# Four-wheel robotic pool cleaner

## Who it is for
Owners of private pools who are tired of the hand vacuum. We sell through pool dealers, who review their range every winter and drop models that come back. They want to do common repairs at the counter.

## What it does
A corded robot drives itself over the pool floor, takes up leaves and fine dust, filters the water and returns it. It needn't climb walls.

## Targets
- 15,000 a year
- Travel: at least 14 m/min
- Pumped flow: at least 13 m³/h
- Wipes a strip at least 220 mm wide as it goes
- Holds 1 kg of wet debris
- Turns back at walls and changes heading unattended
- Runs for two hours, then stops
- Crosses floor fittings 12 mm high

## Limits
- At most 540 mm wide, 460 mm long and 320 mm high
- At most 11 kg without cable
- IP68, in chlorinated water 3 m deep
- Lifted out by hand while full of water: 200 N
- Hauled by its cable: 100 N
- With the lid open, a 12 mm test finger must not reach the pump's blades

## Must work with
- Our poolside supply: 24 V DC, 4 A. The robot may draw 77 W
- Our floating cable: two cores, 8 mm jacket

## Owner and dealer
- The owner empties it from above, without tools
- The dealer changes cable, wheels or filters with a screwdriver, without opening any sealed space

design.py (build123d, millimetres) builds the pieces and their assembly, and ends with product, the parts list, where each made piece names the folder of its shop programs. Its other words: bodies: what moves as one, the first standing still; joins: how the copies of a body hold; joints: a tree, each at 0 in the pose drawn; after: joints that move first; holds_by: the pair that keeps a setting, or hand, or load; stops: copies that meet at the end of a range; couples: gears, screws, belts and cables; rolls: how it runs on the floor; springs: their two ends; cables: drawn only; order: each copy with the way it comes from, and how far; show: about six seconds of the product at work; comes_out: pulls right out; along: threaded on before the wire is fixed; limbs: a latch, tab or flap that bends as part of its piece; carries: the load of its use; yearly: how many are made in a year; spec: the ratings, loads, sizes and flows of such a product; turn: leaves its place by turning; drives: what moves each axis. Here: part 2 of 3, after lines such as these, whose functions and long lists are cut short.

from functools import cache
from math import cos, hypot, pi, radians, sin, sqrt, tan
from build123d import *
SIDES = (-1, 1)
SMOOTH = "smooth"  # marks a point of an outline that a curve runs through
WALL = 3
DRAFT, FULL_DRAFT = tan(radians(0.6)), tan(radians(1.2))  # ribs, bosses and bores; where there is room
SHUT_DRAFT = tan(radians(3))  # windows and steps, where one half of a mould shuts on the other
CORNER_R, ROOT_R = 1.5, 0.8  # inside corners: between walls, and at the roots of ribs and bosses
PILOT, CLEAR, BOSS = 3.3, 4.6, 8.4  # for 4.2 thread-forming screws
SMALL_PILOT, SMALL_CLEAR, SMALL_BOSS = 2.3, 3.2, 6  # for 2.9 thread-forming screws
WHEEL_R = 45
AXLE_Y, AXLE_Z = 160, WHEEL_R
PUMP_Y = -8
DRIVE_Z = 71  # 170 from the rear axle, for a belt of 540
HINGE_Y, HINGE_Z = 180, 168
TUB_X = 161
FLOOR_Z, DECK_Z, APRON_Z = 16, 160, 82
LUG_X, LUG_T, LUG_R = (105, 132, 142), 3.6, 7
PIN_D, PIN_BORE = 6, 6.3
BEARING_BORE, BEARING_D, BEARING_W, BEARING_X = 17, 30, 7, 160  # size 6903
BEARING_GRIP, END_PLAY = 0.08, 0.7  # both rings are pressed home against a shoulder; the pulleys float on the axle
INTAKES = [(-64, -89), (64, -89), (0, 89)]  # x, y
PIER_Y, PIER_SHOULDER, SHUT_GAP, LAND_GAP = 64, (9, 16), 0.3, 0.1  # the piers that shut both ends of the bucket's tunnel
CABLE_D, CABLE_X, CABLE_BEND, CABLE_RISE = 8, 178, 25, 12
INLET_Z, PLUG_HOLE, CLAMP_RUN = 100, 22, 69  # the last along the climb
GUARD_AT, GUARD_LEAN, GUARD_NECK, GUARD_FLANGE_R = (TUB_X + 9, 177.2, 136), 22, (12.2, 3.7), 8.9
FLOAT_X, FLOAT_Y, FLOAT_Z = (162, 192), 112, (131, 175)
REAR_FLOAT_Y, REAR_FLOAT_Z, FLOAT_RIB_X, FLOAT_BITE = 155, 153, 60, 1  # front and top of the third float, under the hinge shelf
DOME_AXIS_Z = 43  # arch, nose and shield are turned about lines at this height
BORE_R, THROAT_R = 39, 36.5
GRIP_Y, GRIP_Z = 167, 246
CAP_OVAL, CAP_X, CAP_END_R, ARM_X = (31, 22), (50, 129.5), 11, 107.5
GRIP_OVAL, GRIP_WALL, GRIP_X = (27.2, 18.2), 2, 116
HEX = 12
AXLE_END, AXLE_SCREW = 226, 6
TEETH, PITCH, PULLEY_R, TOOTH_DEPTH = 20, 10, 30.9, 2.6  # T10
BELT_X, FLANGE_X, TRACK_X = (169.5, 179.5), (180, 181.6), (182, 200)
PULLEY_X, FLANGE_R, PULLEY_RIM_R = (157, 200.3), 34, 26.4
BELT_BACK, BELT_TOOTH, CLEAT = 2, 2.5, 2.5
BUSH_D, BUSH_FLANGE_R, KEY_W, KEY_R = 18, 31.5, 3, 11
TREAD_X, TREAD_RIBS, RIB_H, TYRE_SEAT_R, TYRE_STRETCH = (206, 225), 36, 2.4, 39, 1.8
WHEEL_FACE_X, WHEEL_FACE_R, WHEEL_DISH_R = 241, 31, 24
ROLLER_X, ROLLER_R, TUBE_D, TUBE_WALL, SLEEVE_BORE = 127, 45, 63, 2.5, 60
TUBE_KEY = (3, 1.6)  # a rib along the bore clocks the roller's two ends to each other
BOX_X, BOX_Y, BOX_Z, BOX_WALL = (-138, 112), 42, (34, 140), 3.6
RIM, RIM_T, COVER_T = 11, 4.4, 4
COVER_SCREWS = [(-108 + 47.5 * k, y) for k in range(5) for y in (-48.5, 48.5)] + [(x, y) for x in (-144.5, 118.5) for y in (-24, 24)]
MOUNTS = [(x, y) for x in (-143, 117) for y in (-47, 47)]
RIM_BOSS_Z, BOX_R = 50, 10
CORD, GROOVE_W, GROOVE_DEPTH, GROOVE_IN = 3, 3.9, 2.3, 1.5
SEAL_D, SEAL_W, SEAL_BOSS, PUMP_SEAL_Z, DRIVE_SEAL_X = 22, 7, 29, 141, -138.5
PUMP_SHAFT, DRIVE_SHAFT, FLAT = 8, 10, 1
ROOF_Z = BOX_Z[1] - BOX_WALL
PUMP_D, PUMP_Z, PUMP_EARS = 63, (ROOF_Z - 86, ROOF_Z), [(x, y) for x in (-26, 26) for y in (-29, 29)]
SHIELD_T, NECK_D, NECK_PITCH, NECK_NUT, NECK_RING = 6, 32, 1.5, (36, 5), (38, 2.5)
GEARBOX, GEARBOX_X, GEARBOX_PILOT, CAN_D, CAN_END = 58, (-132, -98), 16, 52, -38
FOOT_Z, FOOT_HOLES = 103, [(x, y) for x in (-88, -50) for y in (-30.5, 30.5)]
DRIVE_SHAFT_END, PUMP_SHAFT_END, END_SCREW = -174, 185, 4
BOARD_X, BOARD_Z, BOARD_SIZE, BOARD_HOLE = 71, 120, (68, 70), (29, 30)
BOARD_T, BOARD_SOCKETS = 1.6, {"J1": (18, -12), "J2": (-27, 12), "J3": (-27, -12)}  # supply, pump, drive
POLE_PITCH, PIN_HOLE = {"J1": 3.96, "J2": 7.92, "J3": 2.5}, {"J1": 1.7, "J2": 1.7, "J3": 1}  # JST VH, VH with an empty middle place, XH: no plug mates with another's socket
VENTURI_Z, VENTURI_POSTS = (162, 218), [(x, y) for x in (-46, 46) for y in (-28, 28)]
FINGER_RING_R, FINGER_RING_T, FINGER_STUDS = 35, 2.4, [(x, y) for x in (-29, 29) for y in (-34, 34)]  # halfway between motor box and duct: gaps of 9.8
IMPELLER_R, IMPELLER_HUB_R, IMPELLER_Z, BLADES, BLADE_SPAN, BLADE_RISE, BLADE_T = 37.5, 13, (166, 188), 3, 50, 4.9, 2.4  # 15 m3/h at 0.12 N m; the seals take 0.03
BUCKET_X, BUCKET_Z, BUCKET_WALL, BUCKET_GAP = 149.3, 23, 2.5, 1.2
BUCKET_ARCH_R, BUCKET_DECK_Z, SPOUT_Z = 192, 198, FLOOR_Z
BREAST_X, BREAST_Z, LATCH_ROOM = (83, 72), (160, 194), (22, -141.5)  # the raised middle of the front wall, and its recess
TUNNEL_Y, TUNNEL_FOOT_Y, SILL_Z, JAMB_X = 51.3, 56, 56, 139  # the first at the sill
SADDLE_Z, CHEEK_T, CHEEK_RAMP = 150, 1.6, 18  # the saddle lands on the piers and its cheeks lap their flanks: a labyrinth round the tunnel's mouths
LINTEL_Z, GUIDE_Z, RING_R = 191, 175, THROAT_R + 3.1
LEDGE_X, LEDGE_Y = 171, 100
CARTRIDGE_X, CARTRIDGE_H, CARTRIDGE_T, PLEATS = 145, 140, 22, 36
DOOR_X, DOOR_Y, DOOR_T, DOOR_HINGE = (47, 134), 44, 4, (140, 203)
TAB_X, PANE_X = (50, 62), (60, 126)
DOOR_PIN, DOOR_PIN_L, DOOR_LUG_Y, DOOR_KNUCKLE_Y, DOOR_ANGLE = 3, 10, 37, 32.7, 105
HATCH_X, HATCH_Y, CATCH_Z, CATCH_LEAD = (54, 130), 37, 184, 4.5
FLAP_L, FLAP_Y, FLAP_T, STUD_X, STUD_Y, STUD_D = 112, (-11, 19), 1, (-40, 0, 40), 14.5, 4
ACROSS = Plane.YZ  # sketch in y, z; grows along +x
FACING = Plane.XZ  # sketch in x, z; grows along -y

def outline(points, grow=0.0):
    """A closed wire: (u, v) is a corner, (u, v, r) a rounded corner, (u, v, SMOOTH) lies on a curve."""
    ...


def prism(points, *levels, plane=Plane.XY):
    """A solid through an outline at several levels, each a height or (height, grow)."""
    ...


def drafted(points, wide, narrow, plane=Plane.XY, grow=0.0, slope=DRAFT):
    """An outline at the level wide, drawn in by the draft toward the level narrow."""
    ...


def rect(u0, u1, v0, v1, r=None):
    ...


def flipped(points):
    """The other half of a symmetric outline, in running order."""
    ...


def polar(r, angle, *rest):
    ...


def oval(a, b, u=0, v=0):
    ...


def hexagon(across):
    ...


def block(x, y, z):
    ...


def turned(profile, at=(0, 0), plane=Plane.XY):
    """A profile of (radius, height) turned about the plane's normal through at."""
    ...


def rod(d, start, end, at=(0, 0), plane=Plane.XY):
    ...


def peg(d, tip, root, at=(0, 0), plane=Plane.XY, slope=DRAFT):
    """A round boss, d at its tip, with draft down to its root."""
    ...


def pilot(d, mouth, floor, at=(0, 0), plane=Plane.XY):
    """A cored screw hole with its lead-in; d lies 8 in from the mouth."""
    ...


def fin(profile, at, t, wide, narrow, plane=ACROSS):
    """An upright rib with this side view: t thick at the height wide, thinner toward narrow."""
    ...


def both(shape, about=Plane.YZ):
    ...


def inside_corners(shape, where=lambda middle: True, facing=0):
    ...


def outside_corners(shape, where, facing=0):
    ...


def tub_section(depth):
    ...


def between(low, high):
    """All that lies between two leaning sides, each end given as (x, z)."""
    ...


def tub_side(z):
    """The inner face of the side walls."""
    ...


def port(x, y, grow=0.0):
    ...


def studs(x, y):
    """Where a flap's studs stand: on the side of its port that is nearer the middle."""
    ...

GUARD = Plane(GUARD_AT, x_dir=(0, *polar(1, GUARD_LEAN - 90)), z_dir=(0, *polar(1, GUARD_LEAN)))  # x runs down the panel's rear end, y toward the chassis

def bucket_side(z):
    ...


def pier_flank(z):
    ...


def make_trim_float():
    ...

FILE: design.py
PIN_L, PIN_HEAD, PIN_GROOVE, CLIP_GROOVE_D, CLIP_T = 51, (10, 2.5), 47.2, 5, 0.7


def make_hinge_pin():
    r, groove, head = PIN_D / 2, CLIP_GROOVE_D / 2, PIN_HEAD[0] / 2
    with BuildPart() as pin:
        with BuildSketch(Plane.XZ):
            Polygon((0, -PIN_L), (r - 0.5, -PIN_L), (r, 0.5 - PIN_L), (r, -PIN_GROOVE - CLIP_T - 0.1), (groove, -PIN_GROOVE - CLIP_T - 0.1), (groove, -PIN_GROOVE), (r, -PIN_GROOVE),
                    (r, 0), (head, 0), (head, PIN_HEAD[1] - 0.5), (head - 0.5, PIN_HEAD[1]), (0, PIN_HEAD[1]), align=None)
        revolve(axis=Axis.Z)
    return pin.part


def arm_side():
    """The side view of a handle arm: its toe and its back are the handle's two stops."""
    y, z, stop = HINGE_Y, HINGE_Z, HINGE_Z - DECK_Z
    return [(y - 13, DECK_Z), (y - 3, DECK_Z), (y + 1, DECK_Z + 0.6), (y + 5.3, z - 5.3, SMOOTH), (y + stop - 0.6, z - 1), (y + stop, z + 3), (y + stop, z + 12), (y + 8, z + 38, SMOOTH), (GRIP_Y + 24, GRIP_Z - 8),
            (GRIP_Y - 22, GRIP_Z - 8), (y - 17, z + 42, SMOOTH), (y - 9, z + 10), (y - 13, z)]


@cache
def handle_arm():
    y, z, stop, end = HINGE_Y, HINGE_Z, HINGE_Z - DECK_Z, CAP_X[1]
    channel = [(y - 10.4, z - 0.5), (y - 10.4, z - 5.4), (y - 3.4, z - 5.4), (y - 5.7, z - 1), (y - 4.6, z + 3.8), (y - 1, z + 5.7), (y + stop - 2.5, z + 5.2), (y + 5.3, z + 38, SMOOTH),
               (GRIP_Y + 21, GRIP_Z - 8), (GRIP_Y - 19, GRIP_Z - 8), (y - 14.2, z + 42.6, SMOOTH), (y - 6.3, z + 9.6)]
    cap, grip = oval(*CAP_OVAL, GRIP_Y, GRIP_Z), oval(*GRIP_OVAL, GRIP_Y, GRIP_Z)
    with BuildPart() as hollow:
        add(drafted(channel, ARM_X, end - 6.5, ACROSS))
        add(prism(cap, (ARM_X - 1, 0.2), (end, 0.5), plane=ACROSS), mode=Mode.SUBTRACT)
        fillet(outside_corners(hollow.part, lambda p: ARM_X + 1 < p.X < end - 7), 1.2)
        fillet(hollow.faces().sort_by(Axis.X)[-1].edges(), 1)
    with BuildPart() as part:
        add(prism(cap, (CAP_X[0], -0.62), (ARM_X, 0), (end, -0.3), plane=ACROSS))
        add(prism(grip, (CAP_X[0], 0.9), (GRIP_X, 0.15), plane=ACROSS), mode=Mode.SUBTRACT)
        add(prism(grip, (GRIP_X, -0.5), (end - 7, -0.7), (end - 3, -4.5), plane=ACROSS), mode=Mode.SUBTRACT)
        fillet(inside_corners(part.part, lambda p: p.X > end - 8), CORNER_R)
        fillet(part.faces().sort_by(Axis.X)[-1].edges(), CAP_END_R)
        add(drafted(arm_side(), ARM_X, end - 3.5, ACROSS) - prism(cap, (ARM_X - 1, -1.5), (end - 7, -2.5), (end - 2, -6), plane=ACROSS))
        add(hollow, mode=Mode.SUBTRACT)
        add(peg(13, end, end - 4, (y, z), ACROSS))
        fillet(inside_corners(part.part, lambda p: p.Z < z + 7), ROOT_R)
        add(peg(PIN_BORE, end + 1, ARM_X - 1, (y, z), ACROSS), mode=Mode.SUBTRACT)
    return part.part


def make_right_handle_arm():
    return handle_arm()


def make_left_handle_arm():
    with BuildPart() as arm:
        add(handle_arm())
        mirror(about=Plane.YZ, mode=Mode.REPLACE)
    return arm.part


def make_handle_grip():
    with BuildPart() as grip:
        with BuildSketch(ACROSS):
            Ellipse(*GRIP_OVAL)
            Ellipse(*(r - GRIP_WALL for r in GRIP_OVAL), mode=Mode.SUBTRACT)
        extrude(amount=GRIP_X, both=True)
    return grip.part


CORE_OVAL, CORE_X = tuple(r - GRIP_WALL - 0.2 for r in GRIP_OVAL), CAP_X[1] - 5.5


def make_handle_float():
    with BuildPart() as foam:
        with BuildSketch(ACROSS):
            Ellipse(*CORE_OVAL)
        extrude(amount=CORE_X, both=True)
    return foam.part


# The running gear is built along z, with z the distance from the middle of the machine.


def teeth():
    """The outline of a T10 pulley."""
    root, step = PULLEY_R - TOOTH_DEPTH, 360 / TEETH
    return [polar(r, step * (k + f)) for k in range(TEETH) for r, f in ((PULLEY_R, -0.32), (root, -0.2), (root, 0.2), (PULLEY_R, 0.32), (PULLEY_R, 0.5))]


def toothed_rim(wide, narrow):
    """A ring of teeth, chamfered at the free end to enter its belt."""
    lead = narrow + (1.5 if wide > narrow else -1.5)
    blank = turned([(0, wide), (PULLEY_R + 1, wide), (PULLEY_R + 1, 2 * lead - narrow), (PULLEY_R - 1.6, narrow), (0, narrow)])
    return (drafted(teeth(), wide, narrow) & blank) - peg(2 * PULLEY_RIM_R - 0.8, wide, narrow, slope=FULL_DRAFT)


def hex_bore(neck, *ends):
    """A socket for the axle, closest at neck and drafted toward its ends."""
    levels = sorted([(neck, 0), *((z, DRAFT * abs(z - neck)) for z in ends)])
    return prism(hexagon(HEX + 0.15), *levels)


def flatted(d, grow=0.0):
    """The section of a shaft with a flat."""
    with BuildSketch() as section:
        Circle(d / 2 + grow)
        with Locations((d / 2 - FLAT + grow, 0)):
            Rectangle(d, d, align=(Align.MIN, Align.CENTER), mode=Mode.SUBTRACT)
    return section.sketch


def flatted_bore(d, mouth, floor):
    return Solid.make_loft([Plane.XY.offset(z) * flatted(d, grow).wire() for z, grow in ((floor, 0.06), (mouth, 0.06 + DRAFT * abs(mouth - floor)))], ruled=True)


JOURNAL_R = (BEARING_BORE + BEARING_GRIP) / 2
PULLEY_NECK, PULLEY_NOSE_R, NOSE_RING = BEARING_X + BEARING_W / 2, 9.2, 1.8  # the axle centres the pulley inside its bearing, a ring on the bushing at its nose
TIMING_MARK, MARK_H = [(15, -3), (23, 0), (15, 3)], 0.8  # arrows over the two corners of the hexagon that face a tooth gap: in line on both pulleys of an axle, they put the tracks in step


def make_axle_pulley():
    r, shoulder = JOURNAL_R, BEARING_X + BEARING_W
    hub = [(0, PULLEY_X[0]), (r - 0.2, PULLEY_X[0]), (r, BEARING_X), (r, shoulder), (r + 1.3, shoulder), (r + 1.5, FLANGE_X[0]), (r + 1.2, FLANGE_X[1]), (PULLEY_NOSE_R, PULLEY_X[1]), (0, PULLEY_X[1])]
    with BuildPart() as pulley:
        add(turned(hub))
        add(rod(2 * FLANGE_R, *FLANGE_X))
        add(toothed_rim(FLANGE_X[0], BELT_X[0] - 0.5))
        add(toothed_rim(FLANGE_X[1], PULLEY_X[1]))
        add([Rot(0, 0, 60 * k + 30) * drafted(rect(r - 0.5, PULLEY_RIM_R + 1, -0.9, 0.9), FLANGE_X[1], PULLEY_X[1] - 2) for k in range(6)])
        fillet(inside_corners(pulley.part, lambda p: BELT_X[0] < p.Z < PULLEY_X[1] - 3 and hypot(p.X, p.Y) < PULLEY_RIM_R + 0.5), ROOT_R)
        add(both(drafted(TIMING_MARK, FLANGE_X[1], FLANGE_X[1] + MARK_H, slope=SHUT_DRAFT)))
        add(hex_bore(PULLEY_NECK, *PULLEY_X), mode=Mode.SUBTRACT)
    return pulley.part


PINION_X, PINION_WEB, PINION_HUB_R = (156, 180.5), (167.5, 169.2), 8


def make_drive_pinion():
    r, end = PINION_HUB_R, -DRIVE_SHAFT_END
    hub = [(0, PINION_X[0]), (r - 0.3, PINION_X[0]), (r, PINION_WEB[0]), (r, PINION_WEB[1]), (r - 0.2, end + 2.5), (0, end + 2.5)]
    with BuildPart() as pinion:  # carried by the gearmotor's shaft alone
        add(turned(hub))
        add(rod(2 * FLANGE_R, *PINION_WEB))
        add(toothed_rim(PINION_WEB[1], PINION_X[1]))
        add([Rot(0, 0, 60 * k + 30) * drafted(rect(r - 1, PULLEY_RIM_R + 1, -0.8, 0.8), PINION_WEB[1], end + 1.5) for k in range(6)])
        fillet(inside_corners(pinion.part, lambda p: p.Z < end and hypot(p.X, p.Y) < PULLEY_RIM_R + 0.5), ROOT_R)
        add(flatted_bore(DRIVE_SHAFT, PINION_X[0], end), mode=Mode.SUBTRACT)
        add(rod(END_SCREW + 0.3, end, end + 3), mode=Mode.SUBTRACT)
    return pinion.part


def keyed(wide, narrow, grow=0.0):
    """A round body with three keys."""
    keys = [Rot(0, 0, 120 * k + 30) * drafted(rect(BUSH_D / 2 - 2, KEY_R, -KEY_W / 2, KEY_W / 2), wide, narrow, grow=grow) for k in range(3)]
    return peg(BUSH_D + 2 * grow - 2 * DRAFT * abs(narrow - wide), narrow, wide).fuse(*keys)


BUSH_FLANGE = PULLEY_X[1] + 2


def make_wheel_bushing():
    r, face = PULLEY_NOSE_R + 0.14, PULLEY_X[1]
    with BuildPart() as bushing:
        add(rod(2 * BUSH_FLANGE_R, PULLEY_X[1], BUSH_FLANGE))
        add(turned([(r + 2, face), (r + 1.8, face - NOSE_RING), (r + 0.5, face - NOSE_RING), (r + 0.04, face - NOSE_RING + 0.5), (r, face)]))
        fillet(inside_corners(bushing.part, lambda p: hypot(p.X, p.Y) > r + 1), ROOT_R)
        add(keyed(BUSH_FLANGE, AXLE_END - END_PLAY))
        fillet(inside_corners(bushing.part, lambda p: face + 1 < p.Z < BUSH_FLANGE + 1), ROOT_R)
        add(hex_bore(PULLEY_X[1], AXLE_END - END_PLAY), mode=Mode.SUBTRACT)
    return bushing.part


def tyre_keys(grow=0.0):
    return [Rot(0, 0, 60 * k) * drafted(rect(TYRE_SEAT_R - 1.5, TYRE_SEAT_R + 1.3, -1.2, 1.2), TREAD_X[1], TREAD_X[0], grow=grow) for k in range(6)]


def make_wheel_hub():
    inner, floor, face, seat = BUSH_FLANGE + END_PLAY, AXLE_END + WALL, WHEEL_FACE_X, TYRE_SEAT_R
    shell = [(0, AXLE_END), (0, floor), (WHEEL_DISH_R - 1.5, floor), (WHEEL_DISH_R, face, 1), (WHEEL_FACE_R, face, 2), (WHEEL_R - 2.5, TREAD_X[1] + 1.5), (WHEEL_R - 2.5, TREAD_X[1]), (seat + 0.2, TREAD_X[1]), (seat, TREAD_X[0]),
             (seat - 2.2, TREAD_X[0]), (seat - 2.5, TREAD_X[1] + 4), (WHEEL_FACE_R - 1.3, face - WALL, CORNER_R), (WHEEL_DISH_R + 2.5, face - WALL, CORNER_R), (WHEEL_DISH_R + 1, AXLE_END)]
    with BuildPart() as hub:
        add(turned(shell))
        add(tyre_keys())
        add(keyed(AXLE_END, inner, 2.8))
        add(turned([(7.2, floor), (9.6, floor), (9.4, face - 4), (7.4, face - 4)]))
        add([Rot(0, 0, 120 * k + 90) * drafted(rect(8.5, WHEEL_DISH_R, -1.5, 1.5), floor, face - 5) for k in range(3)])
        fillet(inside_corners(hub.part, lambda p: p.Z < face - 6 and hypot(p.X, p.Y) < WHEEL_DISH_R), ROOT_R)
        add(keyed(inner - 0.5, AXLE_END, 0.1), mode=Mode.SUBTRACT)
        add(rod(AXLE_SCREW + 0.5, AXLE_END - 1, face), mode=Mode.SUBTRACT)
    return hub.part


def make_tyre():
    step, root = 360 / TREAD_RIBS, WHEEL_R - RIB_H
    tread = [polar(r, step * (k + f)) for k in range(TREAD_RIBS) for r, f in ((root, -0.32), (WHEEL_R, -0.22), (WHEEL_R, 0.22), (root, 0.32))]
    with BuildPart() as tyre:
        add(prism(tread, *TREAD_X))
        add(peg(2 * TYRE_SEAT_R - TYRE_STRETCH, *TREAD_X), mode=Mode.SUBTRACT)
        add(tyre_keys(), mode=Mode.SUBTRACT)
    return tyre.part


AXLE_TAP, AXLE_DRILL = 16, 20


def make_axle():
    end = AXLE_END
    with BuildPart() as axle:
        with BuildSketch():
            RegularPolygon(HEX / 2, 6, major_radius=False)
        extrude(amount=end, both=True)
        add(turned([(0, -end), (HEX / 2 - 0.3, -end), (HEX / 2 + 1.7, 2 - end), (HEX / 2 + 1.7, end - 2), (HEX / 2 - 0.3, end), (0, end)]), mode=Mode.INTERSECT)
        hole = [(0, end), (AXLE_SCREW / 2, end), (AXLE_SCREW / 2, end - AXLE_TAP), (2.5, end - AXLE_TAP), (2.5, end - AXLE_DRILL), (0, end - AXLE_DRILL - 0.9)]
        add(both(turned(hole), Plane.XY), mode=Mode.SUBTRACT)
    return axle.part


PLUG_DEPTH = 18


def make_roller_end():
    r, inner, tip = TUBE_D / 2 - TUBE_WALL - 0.05, ROLLER_X - PLUG_DEPTH, PULLEY_X[0] - END_PLAY
    cup = [(0, ROLLER_X), (r - 2.5, ROLLER_X), (r - 2.3, inner), (r - 0.7, inner), (r - 0.18, inner + 1.5), (r, ROLLER_X), (TUBE_D / 2 + 3, ROLLER_X), (TUBE_D / 2 + 3, ROLLER_X + WALL), (9.6, ROLLER_X + WALL), (9.3, tip), (0, tip)]
    with BuildPart() as end:
        add(turned(cup))
        add(hex_bore(ROLLER_X, ROLLER_X - 1, tip), mode=Mode.SUBTRACT)
        add(prism(rect(-TUBE_KEY[0] / 2, TUBE_KEY[0] / 2, r - 4, r + 1), (inner, 0.9), (inner + 2, 0.3), (ROLLER_X, 0.1)), mode=Mode.SUBTRACT)
        with Locations((0, 0, ROLLER_X + WALL)), PolarLocations(18, 6):  # the roller floods and drains
            Hole(4)
    return end.part


def sleeve(outside, bore, half_length):
    with BuildPart() as tube:
        with BuildSketch():
            Circle(outside / 2)
            Circle(bore / 2, mode=Mode.SUBTRACT)
        extrude(amount=half_length, both=True)
    return tube.part


def make_roller_tube():
    bore, (wide, high) = TUBE_D - 2 * TUBE_WALL, TUBE_KEY
    with BuildPart() as tube:
        add(sleeve(TUBE_D, bore, ROLLER_X))
        add(block((-wide / 2, wide / 2), (bore / 2 - high, bore / 2 + 1), (-ROLLER_X, ROLLER_X)))
    return tube.part


def make_roller_sleeve():
    return sleeve(2 * ROLLER_R, SLEEVE_BORE, ROLLER_X)  # open-cell foam, which floods


def belt(a, b, x, cleats):
    """A toothed belt round two equal pulleys at a and b (y, z)."""
    a, b, pitch_r = Vector(*a), Vector(*b), TEETH * PITCH / (2 * pi)
    span, along = (b - a).length, (b - a).normalized()
    lean = Vector(1, 0).get_signed_angle(along, Vector(0, 0, 1))

    def spot(s):
        """The place at s along the pitch line, with x pointing out of the loop."""
        half, s = divmod(s, span + pi * pitch_r)
        frame = Pos((a + b) / 2) * Rot(0, 0, lean + 180 * half) * Pos(span / 2, 0)
        return frame * (Pos(min(s - span, 0), 0) * Rot(0, 0, max(s - span, 0) / pitch_r * 180 / pi - 90))

    count, phase = round(2 * (span + pi * pitch_r) / PITCH), -radians(lean) * pitch_r
    tooth = Face(outline([(PULLEY_R + 0.5, -2.8), (PULLEY_R + 0.5, 2.8), (PULLEY_R - BELT_TOOTH, 1.7), (PULLEY_R - BELT_TOOTH, -1.7)]))
    back = PULLEY_R + BELT_BACK
    cleat = Face(outline([(back - 0.5, -3), (back + CLEAT, -2), (back + CLEAT, 2), (back - 0.5, 3)]))
    with BuildPart() as part:
        with BuildSketch(ACROSS.offset(x[0])):
            with Locations((a + b) / 2):
                SlotCenterToCenter(span, 2 * back, rotation=lean)
                SlotCenterToCenter(span, 2 * PULLEY_R, rotation=lean, mode=Mode.SUBTRACT)
            add([spot(phase + PITCH * k) * tooth for k in range(count)])
            if cleats:
                add([spot(phase + PITCH * k) * cleat for k in range(0, count, 2)])
        extrude(amount=x[1] - x[0])
    return part.part


def make_track():
    half = (TRACK_X[1] - TRACK_X[0]) / 2
    return belt((-AXLE_Y, 0), (AXLE_Y, 0), (-half, half), cleats=True)


def make_drive_belt():
    return belt((PUMP_Y, DRIVE_Z), (AXLE_Y, AXLE_Z), (-BELT_X[1], -BELT_X[0]), cleats=False)


def make_bearing_outer():
    with BuildPart() as ring:
        add(turned([(12.4, 0), (BEARING_D / 2, 0, 0.4), (BEARING_D / 2, BEARING_W, 0.4), (12.4, BEARING_W)]))
        add(turned(rect(10.25, 12.5, 1.75, BEARING_W - 1.75)))
    return ring.part


def make_bearing_inner():
    with BuildPart() as ring:
        add(turned([(BEARING_BORE / 2, 0), (10.2, 0), (10.2, BEARING_W), (BEARING_BORE / 2, BEARING_W)]))
    return ring.part




def box_plan():
    return rect(*BOX_X, -BOX_Y, BOX_Y, BOX_R)


def rim_plan():
    return rect(BOX_X[0] - RIM, BOX_X[1] + RIM, -BOX_Y - RIM, BOX_Y + RIM, 8)


def box_room(grow=0.0):
    return drafted(box_plan(), BOX_Z[0], BOX_Z[1] - BOX_WALL + grow, grow=grow - BOX_WALL)


def seal_seat(floor, way, throat):
    """The profile of a bore for two seals, with its lead-in, its shoulder and the throat behind it."""
    r, mouth = SEAL_D / 2 - 0.1, floor + way * (2 * SEAL_W + 1)
    return [(0, floor - 5 * way), (throat / 2, floor - 5 * way), (throat / 2, floor), (r, floor), (r, mouth - way), (r + 0.5, mouth), (0, mouth)]


INLET_D, INLET_FLAT = 13, 5.3  # panel socket SP13


def inlet_hole():
    across = (BOX_X[1] - 6, BOX_X[1] + 1)
    return rod(INLET_D + 0.3, *across, (0, INLET_Z), ACROSS) - block(across, (-INLET_D, INLET_D), (INLET_Z - INLET_D, INLET_Z - INLET_FLAT - 0.15))


def drive_bore():
    """One core forms the seals' seat and the bore for the gearmotor's pilot, so that the shaft runs true in the lips."""
    return turned(seal_seat(DRIVE_SEAL_X, -1, GEARBOX_PILOT + 0.1), (0, DRIVE_Z), ACROSS)


BOARD_SCREWS = [(BOARD_X + i * BOARD_HOLE[0], j * BOARD_HOLE[1]) for i in SIDES for j in SIDES]


def make_motor_box():
    foot, top = BOX_Z
    roof, rim_top, r, tip = ROOF_Z, foot + RIM_T, SEAL_BOSS / 2, DRIVE_SEAL_X - 2 * SEAL_W - 1
    groove_out = GROOVE_IN + GROOVE_W - BOX_WALL
    with BuildPart() as box:
        add(drafted(box_plan(), foot, top))
        fillet(box.faces().sort_by(Axis.Z)[-1].edges(), 4)
        add(drafted(rim_plan(), foot, rim_top))
        add([peg(BOSS, RIM_BOSS_Z, rim_top - 1, at) for at in COVER_SCREWS])
        for x, y in COVER_SCREWS:
            if abs(y) > BOX_Y:
                rib = [(y * f, z) for f, z in ((0.82, rim_top - 1), (0.965, rim_top - 1), (0.935, top - 12), (0.82, top - 5))]
                add(fin(rib, x, 3.6, rim_top - 1, top))
        add(turned([(0, tip), (r - 0.6, tip), (r, tip + 0.6), (r + 0.2, BOX_X[0] + 2), (0, BOX_X[0] + 2)], (0, DRIVE_Z), ACROSS))
        add([peg(BOSS, VENTURI_Z[0], top - 1, at) for at in VENTURI_POSTS])
        add(box_room(), mode=Mode.SUBTRACT)
        add([peg(CLEAR - 0.8, roof - 4, roof + 1, at, slope=0.1) for at in PUMP_EARS])  # they take the pump motor's torque
        add([peg(BOSS - 0.4, FOOT_Z, roof + 1, at) for at in FOOT_HOLES])
        add([drafted(rect(x - 1.7, x + 1.7, *sorted((y * 1.08, y * 1.28))), roof + 1, FOOT_Z + 1) for x, y in FOOT_HOLES])  # webs to the walls
        add([peg(SMALL_BOSS, BOARD_Z, roof + 1, at) for at in BOARD_SCREWS])
        add([pilot(PILOT, FOOT_Z, roof, at) for at in FOOT_HOLES], mode=Mode.SUBTRACT)
        add([pilot(SMALL_PILOT, BOARD_Z, roof, at) for at in BOARD_SCREWS], mode=Mode.SUBTRACT)
        add([pilot(PILOT, VENTURI_Z[0], top, at) for at in VENTURI_POSTS], mode=Mode.SUBTRACT)
        add([pilot(PILOT, foot, RIM_BOSS_Z - 2.5, at) for at in COVER_SCREWS], mode=Mode.SUBTRACT)
        add([peg(CLEAR, rim_top, foot, at) for at in MOUNTS], mode=Mode.SUBTRACT)
        add(prism(box_plan(), (foot, groove_out), (foot + GROOVE_DEPTH, groove_out)) - prism(box_plan(), (foot, groove_out - GROOVE_W), (top, groove_out - GROOVE_W)), mode=Mode.SUBTRACT)
        add([peg(NECK_D + 0.3, top, roof), drive_bore(), inlet_hole()], mode=Mode.SUBTRACT)
    return box.part


def make_box_cover():
    top = BOX_Z[0]
    with BuildPart() as cover:
        add(drafted(rim_plan(), top, top - COVER_T))
        add(prism(box_plan(), (top, -BOX_WALL - 0.2), (top + 4, -BOX_WALL - 0.6)) - prism(box_plan(), (top, -BOX_WALL - 2.8), (top + 4, -BOX_WALL - 2.6)))
        add([drafted(rect(x - 1.1, x + 1.1, 5 - BOX_Y, BOX_Y - 5), top, top + 3.5) for x, y in COVER_SCREWS if y > BOX_Y])
        add([peg(CLEAR, top - COVER_T, top, at) for at in COVER_SCREWS + MOUNTS], mode=Mode.SUBTRACT)
    return cover.part


def make_box_o_ring():
    path = Plane.XY.offset(BOX_Z[0] + GROOVE_DEPTH / 2) * outline(box_plan(), GROOVE_IN + GROOVE_W / 2 - BOX_WALL)
    with BuildPart() as ring:
        with BuildSketch(Plane(path @ 0, z_dir=path % 0)):
            Circle(CORD / 2)
        sweep(path=path)
    return ring.part


def shaft_seal(shaft):
    r, lip = SEAL_D / 2, shaft / 2 - 0.15
    with BuildPart() as seal:
        add(turned([(lip + 0.8, 0), (r, 0), (r, SEAL_W), (r - 1.6, SEAL_W), (r - 1.6, 2), (lip + 2.2, 2), (lip + 2.2, SEAL_W - 1), (lip + 0.8, SEAL_W - 1), (lip, SEAL_W - 2), (lip, SEAL_W - 2.8)]))
    return seal.part


def make_pump_seal():
    return shaft_seal(PUMP_SHAFT)


def make_drive_seal():
    return shaft_seal(DRIVE_SHAFT)


def motor_shaft(d, start, flat, end):
    """A shaft along z with a flat and a tapped end."""
    with BuildPart() as shaft:
        add(rod(d, start, flat))
        with BuildSketch(Plane.XY.offset(flat)):
            add(flatted(d))
        extrude(amount=end - flat)
        chamfer(shaft.faces().sort_by(Axis.Z)[-1].edges(), 0.4)
        add(rod(END_SCREW, end - 13, end), mode=Mode.SUBTRACT)
    return shaft.part


PUMP_TAGS = [(PUMP_D / 2 + 3, y, PUMP_Z[0] + 12) for y in (-6, 6)]
DRIVE_TAGS = [(CAN_END + 3, 20, DRIVE_Z + z) for z in (8, -8)]


def make_pump_motor():
    foot, face = PUMP_Z[0], PUMP_Z[1] - SHIELD_T
    r = PUMP_D / 2
    with BuildPart() as motor:
        add(turned([(0, foot), (12, foot), (12, foot + 3), (r - 1, foot + 3, 2), (r - 1, foot + 18), (r, foot + 18), (r, face), (0, face)]))
        add([block((r - 3, x), (y - 1.5, y + 1.5), (z - 2.5, z + 2.5)) for x, y, z in PUMP_TAGS])
        add(rod(PUMP_SHAFT + 0.1, foot + 4, face), mode=Mode.SUBTRACT)
    return motor.part


NECK_TOP, NECK_GROOVE = PUMP_SEAL_Z + 2 * SEAL_W + 1, (3.3, 1.9)


def make_pump_neck():
    face, r, ring = PUMP_Z[1], NECK_D / 2, sum(NECK_RING) / 2
    with BuildPart() as neck:
        add(prism(rect(-32, 32, -35, 35, 6), face - SHIELD_T, face))
        add(turned([(0, face), (r, face), (r, NECK_TOP - 1), (r - 1, NECK_TOP), (0, NECK_TOP)]))
        add(turned(rect(ring - NECK_GROOVE[0] / 2, ring + NECK_GROOVE[0] / 2, face - NECK_GROOVE[1], face)), mode=Mode.SUBTRACT)
        add([rod(CLEAR, face - SHIELD_T, face, at) for at in PUMP_EARS], mode=Mode.SUBTRACT)
        add([turned(seal_seat(PUMP_SEAL_Z, 1, 13)), rod(PUMP_SHAFT + 0.1, face - SHIELD_T, face)], mode=Mode.SUBTRACT)
    return neck.part


def make_neck_o_ring():
    with BuildPart() as ring:
        Torus(sum(NECK_RING) / 2, NECK_RING[1] / 2)
    return ring.part


def lock_nut(across, d, height):
    with BuildPart() as nut:
        with BuildSketch():
            RegularPolygon(across / 2, 6, major_radius=False)
            Circle(d / 2, mode=Mode.SUBTRACT)
        extrude(amount=height)
    return nut.part


def make_neck_nut():
    return lock_nut(NECK_NUT[0], NECK_D, NECK_NUT[1])


def make_pump_shaft():
    return motor_shaft(PUMP_SHAFT, PUMP_Z[0] + 4.1, IMPELLER_Z[0] - 1, PUMP_SHAFT_END)


def make_gearmotor():
    half, at, r, tip = GEARBOX / 2, (0, DRIVE_Z), GEARBOX_PILOT / 2, GEARBOX_X[0] - 6
    with BuildPart() as motor:
        add(prism(rect(-half, half, DRIVE_Z - half, DRIVE_Z + half, 6), *GEARBOX_X, plane=ACROSS))
        add(turned([(0, GEARBOX_X[1]), (CAN_D / 2, GEARBOX_X[1]), (CAN_D / 2, CAN_END, 2), (0, CAN_END)], at, ACROSS))
        add(turned([(0, tip), (r - 0.4, tip), (r, tip + 0.4), (r, GEARBOX_X[0]), (0, GEARBOX_X[0])], at, ACROSS))
        add(prism(rect(GEARBOX_X[1] - 8, FOOT_HOLES[-1][0] + 6, -35.5, 35.5, 3), DRIVE_Z + half, FOOT_Z))
        add([block((CAN_END - 1, x), (y - 1.2, y + 1.2), (z - 2, z + 2)) for x, y, z in DRIVE_TAGS])
        add([rod(CLEAR, DRIVE_Z + half, FOOT_Z, hole) for hole in FOOT_HOLES], mode=Mode.SUBTRACT)
        add(rod(DRIVE_SHAFT + 0.1, tip, GEARBOX_X[1] - 6, at, ACROSS), mode=Mode.SUBTRACT)
    return motor.part


def make_drive_shaft():
    return motor_shaft(DRIVE_SHAFT, 6.1 - GEARBOX_X[1], PINION_X[0] - 0.5, -DRIVE_SHAFT_END)

def blade(k, low, high, inner, outer, beyond=0, edges=1):
    """A helical band of the impeller's blade k, between two heights over its middle surface; edges: the share of these that its edges keep."""
    sections = []
    for step in range(7):
        angle = -beyond + (BLADE_SPAN + 2 * beyond) * step / 6
        z = IMPELLER_Z[0] + 4 + BLADE_RISE * angle / BLADE_SPAN
        share = edges + (1 - edges) * sin(step * pi / 6)
        sections.append(Rot(0, 0, 360 / BLADES * k - angle) * (Plane.XZ * outline(rect(inner, outer, z + low * share, z + high * share))))
    return Solid.make_loft(sections)


def under_blade(k, height, inner, outer):
    """The room beneath a blade, with draft at its upper end."""
    foot, high = IMPELLER_Z[0] - 1, IMPELLER_Z[0] + 4 + BLADE_RISE + height
    end = Rot(0, 0, 360 / BLADES * k - BLADE_SPAN) * prism([(1, foot), (-2, foot), (-0.3, high - 0.4), (1, high - 0.4)], inner, outer, plane=ACROSS)
    return [blade(k, -25, height, inner, outer, beyond=1), end]


def make_impeller():
    foot, top = IMPELLER_Z
    r = IMPELLER_HUB_R
    with BuildPart() as impeller:
        add(turned([(0, foot), (6.1, foot), (6.5, top - WALL), (r - 2.8, top - WALL), (r - 2.1, foot + 1.5), (r, foot + 1.5), (r - 0.5, top, 2), (0, top)]))
        for k in range(BLADES):
            add(under_blade(k, -0.5, r - 4, r + 1), mode=Mode.SUBTRACT)
        add([blade(k, -BLADE_T / 2, BLADE_T / 2, r - 1.5, IMPELLER_R, edges=0.5) for k in range(BLADES)])
        add(flatted_bore(PUMP_SHAFT, foot, PUMP_SHAFT_END), mode=Mode.SUBTRACT)
        add(rod(END_SCREW + 0.3, PUMP_SHAFT_END, top), mode=Mode.SUBTRACT)
    return impeller.part


VANES_Z, VANES, VANE_RINGS = 200, 6, (6.5, 17, 27.2)  # the rings keep a finger from the blades when the dome is open
SEAT_Z = BUCKET_DECK_Z - WALL - LAND_GAP  # the bucket's deck lands on this shoulder


def duct_foot():
    return rect(-53, 53, -43.5, 43.5, 14)


def make_finger_guard():
    low, high = BOX_Z[1], VENTURI_Z[0]
    middle = (low + high) / 2
    with BuildPart() as guard:  # keeps a finger from the blades when filters or bucket are out
        add(prism(duct_foot(), middle - FINGER_RING_T / 2, middle + FINGER_RING_T / 2))
        add(rod(2 * FINGER_RING_R, middle - FINGER_RING_T, middle + FINGER_RING_T), mode=Mode.SUBTRACT)
        for d, places in ((BOSS + 4, VENTURI_POSTS), (3.6, FINGER_STUDS)):
            add([peg(d, tip, middle, at) for tip in (low, high - LAND_GAP) for at in places])
        add([peg(BOSS + 0.4, high, low, at) for at in VENTURI_POSTS], mode=Mode.SUBTRACT)
    return guard.part


def make_venturi():
    foot, top = VENTURI_Z
    outer, upper = BORE_R + 2.4, THROAT_R + 2.4
    with BuildPart() as venturi:
        add(prism(duct_foot(), foot, foot + WALL))
        add(peg(2 * outer, SEAT_Z, foot + 1))
        add(turned([(0, SEAT_Z), (upper + 0.25, SEAT_Z), (upper, top - 2), (upper - 1, top), (0, top)]))
        add([fin([(s * (outer - 1), foot + 1), (s * 51, foot + 1), (s * 51, foot + 4), (s * (outer - 1), foot + 22)], 0, 2.2, foot, foot + 23, FACING) for s in SIDES])
        add(turned([(0, foot), (BORE_R + 2.5, foot), (BORE_R + 0.3, foot + 2.5), (BORE_R, SEAT_Z - 6), (THROAT_R + 0.1, SEAT_Z + 1.5), (THROAT_R, VANES_Z), (THROAT_R + 0.2, top), (0, top)]), mode=Mode.SUBTRACT)
        add([turned([(r - 0.9, VANES_Z), (r + 0.9, VANES_Z), (r + 0.7, top - 1), (r - 0.7, top - 1)]) for r in VANE_RINGS])
        add([Rot(0, 0, 360 / VANES * k) * drafted(rect(VANE_RINGS[0], THROAT_R + 1, -1, 1), VANES_Z, top - 2) for k in range(VANES)])
        fillet(inside_corners(venturi.part, lambda p: p.Z < foot + 15 or VANES_Z + 1 < p.Z < top - 3), ROOT_R)  # the deck's seat stays sharp
        add([rod(CLEAR, foot, foot + WALL, at) for at in VENTURI_POSTS], mode=Mode.SUBTRACT)
    return venturi.part


def make_control_board():
    with BuildPart() as board:
        with BuildSketch():
            RectangleRounded(*BOARD_SIZE, 4)
            with GridLocations(2 * BOARD_HOLE[0], 2 * BOARD_HOLE[1], 2, 2):
                Circle(SMALL_CLEAR / 2, mode=Mode.SUBTRACT)
            for name, at in BOARD_SOCKETS.items():
                with Locations(at), GridLocations(0, POLE_PITCH[name], 1, 2):
                    Circle(PIN_HOLE[name] / 2, mode=Mode.SUBTRACT)
        extrude(amount=BOARD_T)
    return board.part


VH_BASE, XH_BASE, PLUG_H = 3.2, 2, {"J1": 13.5, "J2": 13.5, "J3": 9.8}


def poles(name, side, z):
    """The two square pins of a socket."""
    return [block((-side / 2, side / 2), ((s * POLE_PITCH[name] - side) / 2, (s * POLE_PITCH[name] + side) / 2), z) for s in SIDES]


def vh_socket(name):
    half = POLE_PITCH[name] / 2 + 1.95
    with BuildPart() as socket:
        add(block((-4.3, 4.3), (-half, half), (0, VH_BASE)))
        add(block((2.9, 4.3), (0.9 - half, half - 0.9), (0, 9.4)))
        add(poles(name, 1.14, (-3.7, 10.9)))
    return socket.part


def vh_plug(name):
    half = POLE_PITCH[name] / 2 + 1.95
    with BuildPart() as plug:
        add(block((-3.6, 2.85), (-half, half), (VH_BASE, PLUG_H[name])))
        add(poles(name, 1.12, (0, 11.2)), mode=Mode.SUBTRACT)
    return plug.part


def make_board_socket():
    return vh_socket("J1")


def make_lead_plug():
    return vh_plug("J1")


def make_pump_socket():
    return vh_socket("J2")


def make_pump_lead_plug():
    return vh_plug("J2")


def make_drive_socket():
    with BuildPart() as socket:
        add(block((-3.4, 2.35), (-3.7, 3.7), (0, 7)))
        add(block((-2.65, 1.6), (-2.95, 2.95), (XH_BASE, 7)), mode=Mode.SUBTRACT)
        add(poles("J3", 0.64, (-3.4, 6.4)))
    return socket.part


def make_drive_lead_plug():
    with BuildPart() as plug:
        add(block((-2.55, 1.55), (-2.85, 2.85), (XH_BASE, PLUG_H["J3"])))
        add(block((-2.55, 1.55), (-3.65, 3.65), (PLUG_H["J3"] - 1, PLUG_H["J3"])))
        add(poles("J3", 0.62, (0, 6.7)), mode=Mode.SUBTRACT)
    return plug.part


INLET_TAIL, INLET_FLANGE, INLET_NOSE, INLET_CUPS, INLET_NUT = -9, (0.8, 2.8), 11.8, -12, 3
PLUG_MOUTH, PLUG_END = 3.8, 52.8


def make_inlet_socket():
    r, (under, over) = INLET_D / 2, INLET_FLANGE
    with BuildPart() as socket:
        add(turned([(0, INLET_TAIL), (r, INLET_TAIL), (r, under), (9.75, under), (9.75, over), (r, over), (r, INLET_NOSE), (0, INLET_NOSE)]))
        add(block((INLET_FLAT, r), (-r, r), (INLET_TAIL, 0)), mode=Mode.SUBTRACT)
        add([rod(2.4, INLET_CUPS, INLET_TAIL, (0, s * 2)) for s in SIDES])
    return socket.part


def make_inlet_gasket():
    with BuildPart() as gasket:  # 1 thick, squeezed to 0.8
        add(turned(rect(INLET_D / 2, 9.5, -0.1, INLET_FLANGE[0] + 0.1)))
    return gasket.part


def make_inlet_nut():
    return lock_nut(17, INLET_D, INLET_NUT)


def make_cable_plug():
    r = INLET_D / 2
    with BuildPart() as plug:
        add(turned([(r, PLUG_MOUTH), (9.4, PLUG_MOUTH), (9.4, 18, 1), (8, 18), (8, 38), (8.5, 38), (8.5, PLUG_END, 2), (CABLE_D / 2, PLUG_END), (CABLE_D / 2, 30), (0, 30), (0, INLET_NOSE), (r, INLET_NOSE)]))
    return plug.part


GROMMET_T, GROMMET_BORE, GUARD_D, GUARD_RIB_D, GUARD_RIBS = 2, 16.6, 11.6, 14, 7


def make_plug_grommet():
    r, bore = PLUG_HOLE / 2, GROMMET_BORE / 2
    with BuildPart() as ring:  # it steadies the plug, and keeps unfiltered water out of the tunnel
        add(turned([(bore, -WALL - 2), (r + 0.5, -WALL - 2), (r + 2, -WALL), (r, -WALL), (r, 0), (r + 3, 0), (r + 2.5, GROMMET_T), (bore, GROMMET_T)]))
    return ring.part


def guard_bend(angle):
    """The guard's section after it has turned so far upward."""
    return Pos(-CABLE_BEND, 0, GROMMET_T) * Rot(0, -angle, 0) * Pos(CABLE_BEND, 0, 0)


def make_cable_guard():
    turn, neck, long, flange, bore = 90 - GUARD_LEAN, GUARD_NECK[0] / 2, GUARD_NECK[1], GUARD_FLANGE_R, CABLE_D / 2
    flank = [(neck, 0), (neck + SHUT_DRAFT * flange, flange)]
    with BuildPart() as guard:  # it sends the floating cable straight up, inside the outline of the wheels
        add(turned([(bore, -long - GROMMET_T), (flange, -long - GROMMET_T), (flange, -long), (neck, -long), (neck, 0), (flange, 0), (flange, GROMMET_T), (bore, GROMMET_T)]))
        add(prism(flank + flipped(flank), -long, 0) - rod(CABLE_D + 2, -long, 0))  # the D of the neck fills the panel's notch, and keeps the guard upright
        with BuildSketch(Plane.XY.offset(GROMMET_T)):
            Circle(GUARD_D / 2)
            Circle(bore, mode=Mode.SUBTRACT)
        revolve(axis=Axis((-CABLE_BEND, 0, GROMMET_T), (0, -1, 0)), revolution_arc=turn)
        add([guard_bend(turn * k / (GUARD_RIBS + 0.5)) * turned(rect(bore + 0.8, GUARD_RIB_D / 2, -1, 1)) for k in range(1, GUARD_RIBS + 1)])
    return guard.part


SUPPLY_PLUG_R, SUPPLY_PLUG_L = 13, 62


def make_supply_plug():
    r, end = SUPPLY_PLUG_R, SUPPLY_PLUG_L
    with BuildPart() as plug:
        add(turned([(0, 0), (5.5, 0), (9.5, 24), (9.5, 42), (r, 42, 1), (r, end, 1), (10.5, end), (10.5, end - 10), (0, end - 10)]))
        add([rod(2.4, end - 10, end - 2, (s * 4, 0)) for s in SIDES])
        add(block((-1, 1), (8.5, 11), (end - 10, end - 1)))
    return plug.part


SADDLE_X, SADDLE_Y = tub_side(SADDLE_Z) - SHUT_GAP, PIER_Y + SHUT_GAP + CHEEK_T + DRAFT * (SADDLE_Z - BUCKET_Z)


def bucket_body(depth):
    body = tub_section(WALL + BUCKET_GAP + depth) & between((BUCKET_X - depth, BUCKET_Z + (WALL if depth else 0)), (bucket_side(260) - depth, 260))
    saddle = prism(rect(-SADDLE_X, SADDLE_X, PUMP_Y - SADDLE_Y, PUMP_Y + SADDLE_Y), (SADDLE_Z + depth, -depth), (260, DRAFT * (260 - SADDLE_Z) - depth))
    half, floor = LATCH_ROOM
    return body + saddle - drafted(rect(-half, half, -170, floor), APRON_Z, 261, grow=depth)


def cheeks():
    """Four ribs under the saddle; their ramps find the tub's mouth."""
    inner = lambda z: pier_flank(z) + SHUT_GAP
    knee = BUCKET_Z + CHEEK_RAMP
    side = [(BUCKET_X - 1, BUCKET_Z), (BUCKET_X + 2, BUCKET_Z), (tub_side(knee) - SHUT_GAP, knee), (SADDLE_X, SADDLE_Z), (bucket_side(SADDLE_Z) - 1, SADDLE_Z)]
    section = [(inner(BUCKET_Z), BUCKET_Z), (inner(BUCKET_Z) + CHEEK_T, BUCKET_Z), (SADDLE_Y, SADDLE_Z), (inner(SADDLE_Z), SADDLE_Z)]
    ribs = [prism([(PUMP_Y + way * y, z) for y, z in section], 0, TUB_X, plane=ACROSS) & prism(side, -100, 100, plane=FACING) for way in SIDES]
    return [copy for rib in ribs for copy in both(rib)]


def cheek_bevels():
    """Along the inner edge of cheeks and saddle, which pass the rounded roots of the piers."""
    half = [(pier_flank(z) + SHUT_GAP, z) for z in (0, SADDLE_Z)]
    tips = Plane((tub_side(0) - SHUT_GAP, PUMP_Y, 0), x_dir=(0, 1, 0), z_dir=(1, 0, tub_side(0) - tub_side(1)))
    return both(prism(half + flipped(half), (-ROOT_R - 0.3, -0.3), (0.3, ROOT_R + 0.3), plane=tips))


def tunnel(grow, top, x=200):
    """The way over the motor unit, up to the height top."""
    sill = SILL_Z - WALL + (WALL if grow else 0)
    half = [(TUNNEL_FOOT_Y + 0.5 + grow, 5), (TUNNEL_FOOT_Y + grow, sill), *((TUNNEL_Y + grow - CARTRIDGE_LEAN * (z - SILL_Z), z) for z in (sill, top))]
    return prism([(y + PUMP_Y, z) for y, z in half + flipped(half)], -x, x, plane=ACROSS)


def bucket_arch(r):
    return rod(2 * r, -200, 200, (0, DOME_AXIS_Z), ACROSS)


def bucket_top(inset=0.0):
    """All that lies under the bucket's rim."""
    half = [(BREAST_X[0] + 2, SADDLE_Z - 10), *zip(BREAST_X, BREAST_Z)]
    front = prism([(-130, SADDLE_Z - 11), (-160, SADDLE_Z - 11), (-155, BREAST_Z[1] + 1), (-130, BREAST_Z[1] + 1)], -100, 100, plane=ACROSS)
    return bucket_arch(BUCKET_ARCH_R - inset) + (prism(half + flipped(half), (120, -inset), (170, -inset), plane=FACING) & front)


def filter_windows():
    """The two openings that the cartridges close."""
    levels = [(z, JAMB_X - DRAFT * (z - SILL_Z), CARTRIDGE_Y - 0.05 - CARTRIDGE_LEAN * (z - SILL_Z)) for z in (SILL_Z - 2 * WALL, LINTEL_Z)]
    return Solid.make_loft([Plane.XY.offset(z) * outline(rect(-x, x, PUMP_Y - y, PUMP_Y + y)) for z, x, y in levels], ruled=True)


def hatches():
    """The doors' openings, each with the ramp that leads its hook in."""
    top = BUCKET_DECK_Z + 1
    ramp = [(HATCH_X[0], CATCH_Z + 1), (HATCH_X[0] + 2, CATCH_Z + 1), (HATCH_X[0] + 2, top), (HATCH_X[0] - CATCH_LEAD - 0.3, top)]
    return both(prism(rect(*HATCH_X, PUMP_Y - HATCH_Y, PUMP_Y + HATCH_Y, 3), (CATCH_Z, 0), (top, 1.7)) + fin(ramp, -PUMP_Y, 16, top, CATCH_Z, FACING))


def door_pin_holes():
    return both(rod(DOOR_PIN - 0.08, -PUMP_Y - DOOR_LUG_Y - 3, -PUMP_Y + DOOR_LUG_Y + 3, DOOR_HINGE, FACING))


CARTRIDGE_Y, CARTRIDGE_LEAN = TUNNEL_Y + BUCKET_WALL + 0.1, SHUT_DRAFT  # the cartridges lie on the leaning walls of the tunnel
CARTRIDGE_Z = SILL_Z - 0.2  # its drafted foot stands on the sill
WEDGE_FOOT, WEDGE_PLAY = CARTRIDGE_T + 0.3, 0.15  # wedges on the frames' ends fill the gap to the drafted guides


def make_filter_bucket():
    deck, floor, t = BUCKET_DECK_Z, BUCKET_Z + WALL, BUCKET_WALL
    hinge_x, hinge_z = DOOR_HINGE
    lug = [(hinge_x - 4.5, deck - 1), (hinge_x + 4.5, deck - 1), (hinge_x + 3.8, hinge_z + 3.8, 3.4), (hinge_x - 3.8, hinge_z + 3.8, 3.4)]
    guide_y = lambda z: CARTRIDGE_Y + WEDGE_FOOT + WEDGE_PLAY + DRAFT * (z - SILL_Z)
    catch = [(HATCH_X[0] - 2.6, CATCH_Z), (HATCH_X[0] + 1, CATCH_Z), (HATCH_X[0] + 1, deck - 1), (HATCH_X[0] - CATCH_LEAD - 2.2, deck - 1)]
    off_sill = lambda p: abs(p.Z - SILL_Z) > t / 2 or abs(p.Y - PUMP_Y) > CARTRIDGE_Y + t / 2  # the cartridges' seats stay sharp
    with BuildPart() as bucket:
        add(bucket_body(0))
        fillet(outside_corners(bucket.part, lambda p: abs(p.Y) > 100 and abs(p.X) > 100 and p.Z < 250), 3)
        add(cheeks())
        add(bucket_body(t) - tunnel(t, deck), mode=Mode.SUBTRACT)
        fillet(inside_corners(bucket.part, off_sill), t / 2)
        add(bucket_top(), mode=Mode.INTERSECT)
        ledges = (bucket_arch(BUCKET_ARCH_R) - bucket_arch(BUCKET_ARCH_R - t)) & block((-LEDGE_X, LEDGE_X), (-LEDGE_Y, LEDGE_Y), (SADDLE_Z, 240))
        add(ledges - bucket_body(t / 2))  # for the fingers
        fillet(inside_corners(bucket.part, off_sill), t / 2)
        add(tunnel(0, SADDLE_Z), mode=Mode.SUBTRACT)
        add(tunnel(0, deck - WALL) & between((SADDLE_X - t + 1.7, 0), (SADDLE_X - t - 0.5, deck)), mode=Mode.SUBTRACT)
        fillet(inside_corners(bucket.part, off_sill), t / 2)
        add([filter_windows(), *cheek_bevels()], mode=Mode.SUBTRACT)
        # Guides of the cartridges
        for side in SIDES:
            guide = [(PUMP_Y + side * (guide_y(z) + thick), z) for thick, z in ((0, floor - 1), (4.4, floor - 1), (1.3, GUIDE_Z), (0, GUIDE_Z))]
            add(prism(guide, -BUCKET_X + 0.5, BUCKET_X - 0.5, plane=ACROSS) - between((JAMB_X - 1, 0), (JAMB_X + 1, GUIDE_Z + 1)))
        fillet(inside_corners(bucket.part, lambda p: abs(p.Y - PUMP_Y) > CARTRIDGE_Y + CARTRIDGE_T), ROOT_R)
        # Deck: ring round the venturi, hatches, catches and lugs of the doors
        add(peg(2 * (RING_R + t), deck + 14, deck - 1, (0, PUMP_Y)))
        fillet(inside_corners(bucket.part, lambda p: abs(p.X) < RING_R + t + 1), t / 2)
        add(peg(2 * RING_R, deck + 15, deck - WALL - 1, (0, PUMP_Y)), mode=Mode.SUBTRACT)
        add(both(fin(catch, -PUMP_Y, 21, deck - 1, CATCH_Z, FACING)))
        add(hatches(), mode=Mode.SUBTRACT)
        for side in SIDES:
            add(both(fin(lug, -PUMP_Y + side * DOOR_LUG_Y, 4, deck - 1, hinge_z + 5, FACING)))
        add(door_pin_holes(), mode=Mode.SUBTRACT)
        # Intake spouts, flush with the belly
        add([drafted(port(x, y, t), BUCKET_Z + 1, SPOUT_Z) for x, y in INTAKES])
        fillet(inside_corners(bucket.part, lambda p: p.Z < BUCKET_Z + 0.1), ROOT_R)
        add([drafted(port(x, y, 0.2), SPOUT_Z - 1, floor + 1) for x, y in INTAKES], mode=Mode.SUBTRACT)
        add([rod(STUD_D + 0.1, BUCKET_Z - 1, floor + 1, at) for intake in INTAKES for at in studs(*intake)], mode=Mode.SUBTRACT)
    return bucket.part


HOOK_X, HOOK_T, HOOK_W, BARB = HATCH_X[0] + 0.2, 1.3, 6, 1.1
BARB_Z, HOOK_TIP_Z = CATCH_Z - 0.1 - BARB / tan(radians(60)), CATCH_Z - 4.2


def make_filter_door():
    foot, top = BUCKET_DECK_Z, BUCKET_DECK_Z + DOOR_T
    x, z = DOOR_HINGE
    heel, middle, past = z - foot, sum(PANE_X) / 2, radians(DOOR_ANGLE - 90)
    edge, pad = CARTRIDGE_Y - CARTRIDGE_LEAN * CARTRIDGE_H + CARTRIDGE_T + 0.2, CARTRIDGE_Z + (CARTRIDGE_H + CARTRIDGE_LEAN * CARTRIDGE_T) / hypot(1, CARTRIDGE_LEAN) + 0.05
    claw = [(CARTRIDGE_Y, foot), (CARTRIDGE_Y + 0.5, pad), (edge, pad), (edge + 0.1, foot - 4), (edge + 1.4, foot - 7), (edge + 2.3, foot - 7), (edge + 2.5, foot)]
    knuckle = [(x - 10, foot), (x - 5, foot + 0.4), (x + 3.2, foot + 0.4, 3), (x + 4.4, z), (x + heel * cos(past) - 4.5 * sin(past), z + 4.5 * cos(past) + heel * sin(past)), (x - 3, z + 4.5), (x - 9.5, top)]
    hook = [(HOOK_X, top - 1), (HOOK_X + HOOK_T + 0.3, top - 1), (HOOK_X + HOOK_T - 0.15, HOOK_TIP_Z), (HOOK_X + 0.3, HOOK_TIP_Z), (HOOK_X - BARB, BARB_Z), (HOOK_X, CATCH_Z - 0.1)]
    with BuildPart() as door:
        add(drafted(rect(*DOOR_X, -DOOR_Y + 4, DOOR_Y - 4, 2), foot, top - 1))
        add(prism(rect(*TAB_X, -edge - 2.5, edge + 2.5), foot, foot + 2.5))  # tabs, which bear on the cartridges and hook over them
        add(both(fin(claw, sum(TAB_X) / 2, TAB_X[1] - TAB_X[0], foot, foot - 8), Plane.XZ))
        for x0, x1 in ((PANE_X[0], middle - 2), (middle + 2, PANE_X[1])):
            add(both(prism(rect(x0, x1, 2, DOOR_Y - 12, 1), foot - 1, top), Plane.XZ), mode=Mode.SUBTRACT)
        add([fin(knuckle, side * DOOR_KNUCKLE_Y, 4, foot, z + 7, FACING) for side in SIDES])
        add(fin(hook, 0, 2 * HOOK_W, top, HOOK_TIP_Z - 1, FACING))
        add(drafted(rect(DOOR_X[0] + 2, DOOR_X[0] + 4.4, -12, 12), top - 1.5, top + 6))  # finger rib
        add(rod(DOOR_PIN + 0.4, -DOOR_Y, DOOR_Y, DOOR_HINGE, FACING), mode=Mode.SUBTRACT)
    return door.part


def make_door_mesh():
    with BuildPart() as mesh:
        add(block((HATCH_X[0] + 3, HATCH_X[1] - 1), (1.5 - HATCH_Y, HATCH_Y - 1.5), (BUCKET_DECK_Z - 0.4, BUCKET_DECK_Z)))
    return mesh.part


FRAME_WALL, BRACE_T, BRACE_W, MEDIUM_T = 2.2, 2.4, 6, 0.6


def make_cartridge_frame():
    x, h, edge = CARTRIDGE_X, CARTRIDGE_H, 8
    plan = rect(-x, x, 0, h, 3)
    with BuildPart() as frame:
        add(prism(plan, (0, -DRAFT * CARTRIDGE_T), (CARTRIDGE_T, 0)))
        add(prism(plan, (BRACE_T, -FRAME_WALL - DRAFT * CARTRIDGE_T), (CARTRIDGE_T, -FRAME_WALL)), mode=Mode.SUBTRACT)
        fillet(inside_corners(frame.part), ROOT_R)
        corners, middle = [(0, edge - 3), (x - edge + 3, edge - 3), (x - edge + 3, h - edge + 3), (0, h - edge + 3)], ((x - edge + 3) / 2, h / 2)
        for a, b in zip(corners, corners[1:] + corners[:1]):
            add(both(prism([(*a, 4), (*b, 4), (*middle, 4)], (-1, -BRACE_W / 2), (BRACE_T + 1, -BRACE_W / 2))), mode=Mode.SUBTRACT)
        depth, root = lambda up: WEDGE_FOOT + (CARTRIDGE_LEAN + DRAFT) * up, CARTRIDGE_T - 0.5
        add(both(fin([(4, root), (h - 4, root), (h - 8, depth(h - 8)), (6, depth(6))], x - FRAME_WALL / 2, FRAME_WALL - 0.2, root, depth(h))))
    return frame.part


def make_pleated_medium():
    inset = FRAME_WALL + DRAFT * CARTRIDGE_T + 0.02
    x, low, high = CARTRIDGE_X - inset - 0.3, BRACE_T, CARTRIDGE_T - 1
    lift = MEDIUM_T * (high - low) / (x / PLEATS) * 0.8
    folds = [(-x + x / PLEATS * k, high - lift if k % 2 else low) for k in range(2 * PLEATS + 1)]
    with BuildPart() as medium:
        add(prism(folds + [(u, v + lift) for u, v in folds[::-1]], inset - CARTRIDGE_H, -inset, plane=FACING))
    return medium.part


def make_flap():
    stud = [(0, 0), (STUD_D / 2, 0), (STUD_D / 2, -WALL), (STUD_D / 2 + 0.6, -WALL), (STUD_D / 2 + 0.6, -WALL - 0.5), (1.2, -WALL - 2.5), (0, -WALL - 2.5)]
    with BuildPart() as flap:
        add(prism(rect(-FLAP_L / 2, FLAP_L / 2, *FLAP_Y, 3), 0, FLAP_T))
        add([turned(stud, (x, STUD_Y)) for x in STUD_X])
    return flap.part


def screw(d, length, head_d, head_h, tip):
    """A cross-recessed pan head screw; the shank points to -z."""
    with BuildPart() as part:
        add(turned([(0, -length), (d / 2 - tip * 0.5, -length), (d / 2, tip - length), (d / 2, 0), (head_d / 2, 0), (head_d / 2, head_h, head_h * 0.6), (0, head_h)]))
        with Locations((0, 0, head_h)):
            for angle in (0, 90):
                Box(head_d * 0.55, d * 0.22, head_h * 1.2, rotation=(0, 0, angle), mode=Mode.SUBTRACT)
    return part.part


def tapping_screw(d, length):
    return screw(d, length, round(1.9 * d, 1), round(0.83 * d, 1), 0.8 * d)


def make_box_screw():
    return tapping_screw(4.2, 16)


def make_mount_screw():
    return tapping_screw(4.2, 19)


def make_small_screw():
    return tapping_screw(2.9, 9.5)


def make_shaft_screw():
    return screw(END_SCREW, 12, 8, 3.1, 0.5)


def make_axle_screw():
    return screw(AXLE_SCREW, 16, 12, 4.6, 0.6)


def make_door_pin():
    with BuildPart() as pin:
        Cylinder(DOOR_PIN / 2, DOOR_PIN_L, align=(Align.CENTER, Align.CENTER, Align.MIN))
        chamfer(pin.edges().filter_by(GeomType.CIRCLE), 0.3)
    return pin.part


def make_pin_clip():
    with BuildPart() as clip:
        with BuildSketch():
            Circle(5.5)
            Circle(CLIP_GROOVE_D / 2, mode=Mode.SUBTRACT)
            Rectangle(6, CLIP_GROOVE_D * 0.82, align=(Align.MIN, Align.CENTER), mode=Mode.SUBTRACT)
        extrude(amount=CLIP_T)
    return clip.part


def outward(side, x, y, z):
    """A piece's z points out of this side, x from the middle."""
    return Location((side * x, y, z), (0, 90 * side, 0))


def upright(x, y, z):
    return Location((x, y + PUMP_Y, z))


def hanging(x, y, z):
    """A screw that goes in from below."""
    return Location((x, y + PUMP_Y, z), (180, 0, 0))


def cartridge_place(side):
    return Plane((0, PUMP_Y + side * CARTRIDGE_Y, CARTRIDGE_Z), x_dir=(-side, 0, 0), z_dir=(0, side, CARTRIDGE_LEAN)).location


UNIT = upright(0, 0, 0)
BOARD = hanging(BOARD_X, 0, BOARD_Z)
ON_BOARD = {name: BOARD * Pos(x, y, BOARD_T) for name, (x, y) in BOARD_SOCKETS.items()}
DOORS = [Location((0, PUMP_Y, 0), (0, 0, angle)) for angle in (180, 0)]
PIN_X = LUG_X[-1] + LUG_T / 2 + 0.05
WALL_LEAN = 0.6
INLET_X = BOX_X[1] - DRAFT * (INLET_Z - BOX_Z[0])
INLET = Location((INLET_X, PUMP_Y, INLET_Z), (0, 90 - WALL_LEAN, 0))
GUARD_TIP = (GUARD.location * guard_bend(90 - GUARD_LEAN)).position
REAR_FLOAT = Location((0, REAR_FLOAT_Y - FLOAT_X[0], REAR_FLOAT_Z - FLOAT_Z[1]), (0, 0, 90))
SUPPLY_PLUG = (GUARD_TIP.X, 345, SUPPLY_PLUG_R)

if __name__ == "__main__":
    hub, tyre, bushing, pulley, axle = make_wheel_hub(), make_tyre(), make_wheel_bushing(), make_axle_pulley(), make_axle()
    roller_end, tube, foam, track = make_roller_end(), make_roller_tube(), make_roller_sleeve(), make_track()
    outer_ring, inner_ring, trim_float, flap = make_bearing_outer(), make_bearing_inner(), make_trim_float(), make_flap()
    pump_seal, drive_seal = make_pump_seal(), make_drive_seal()
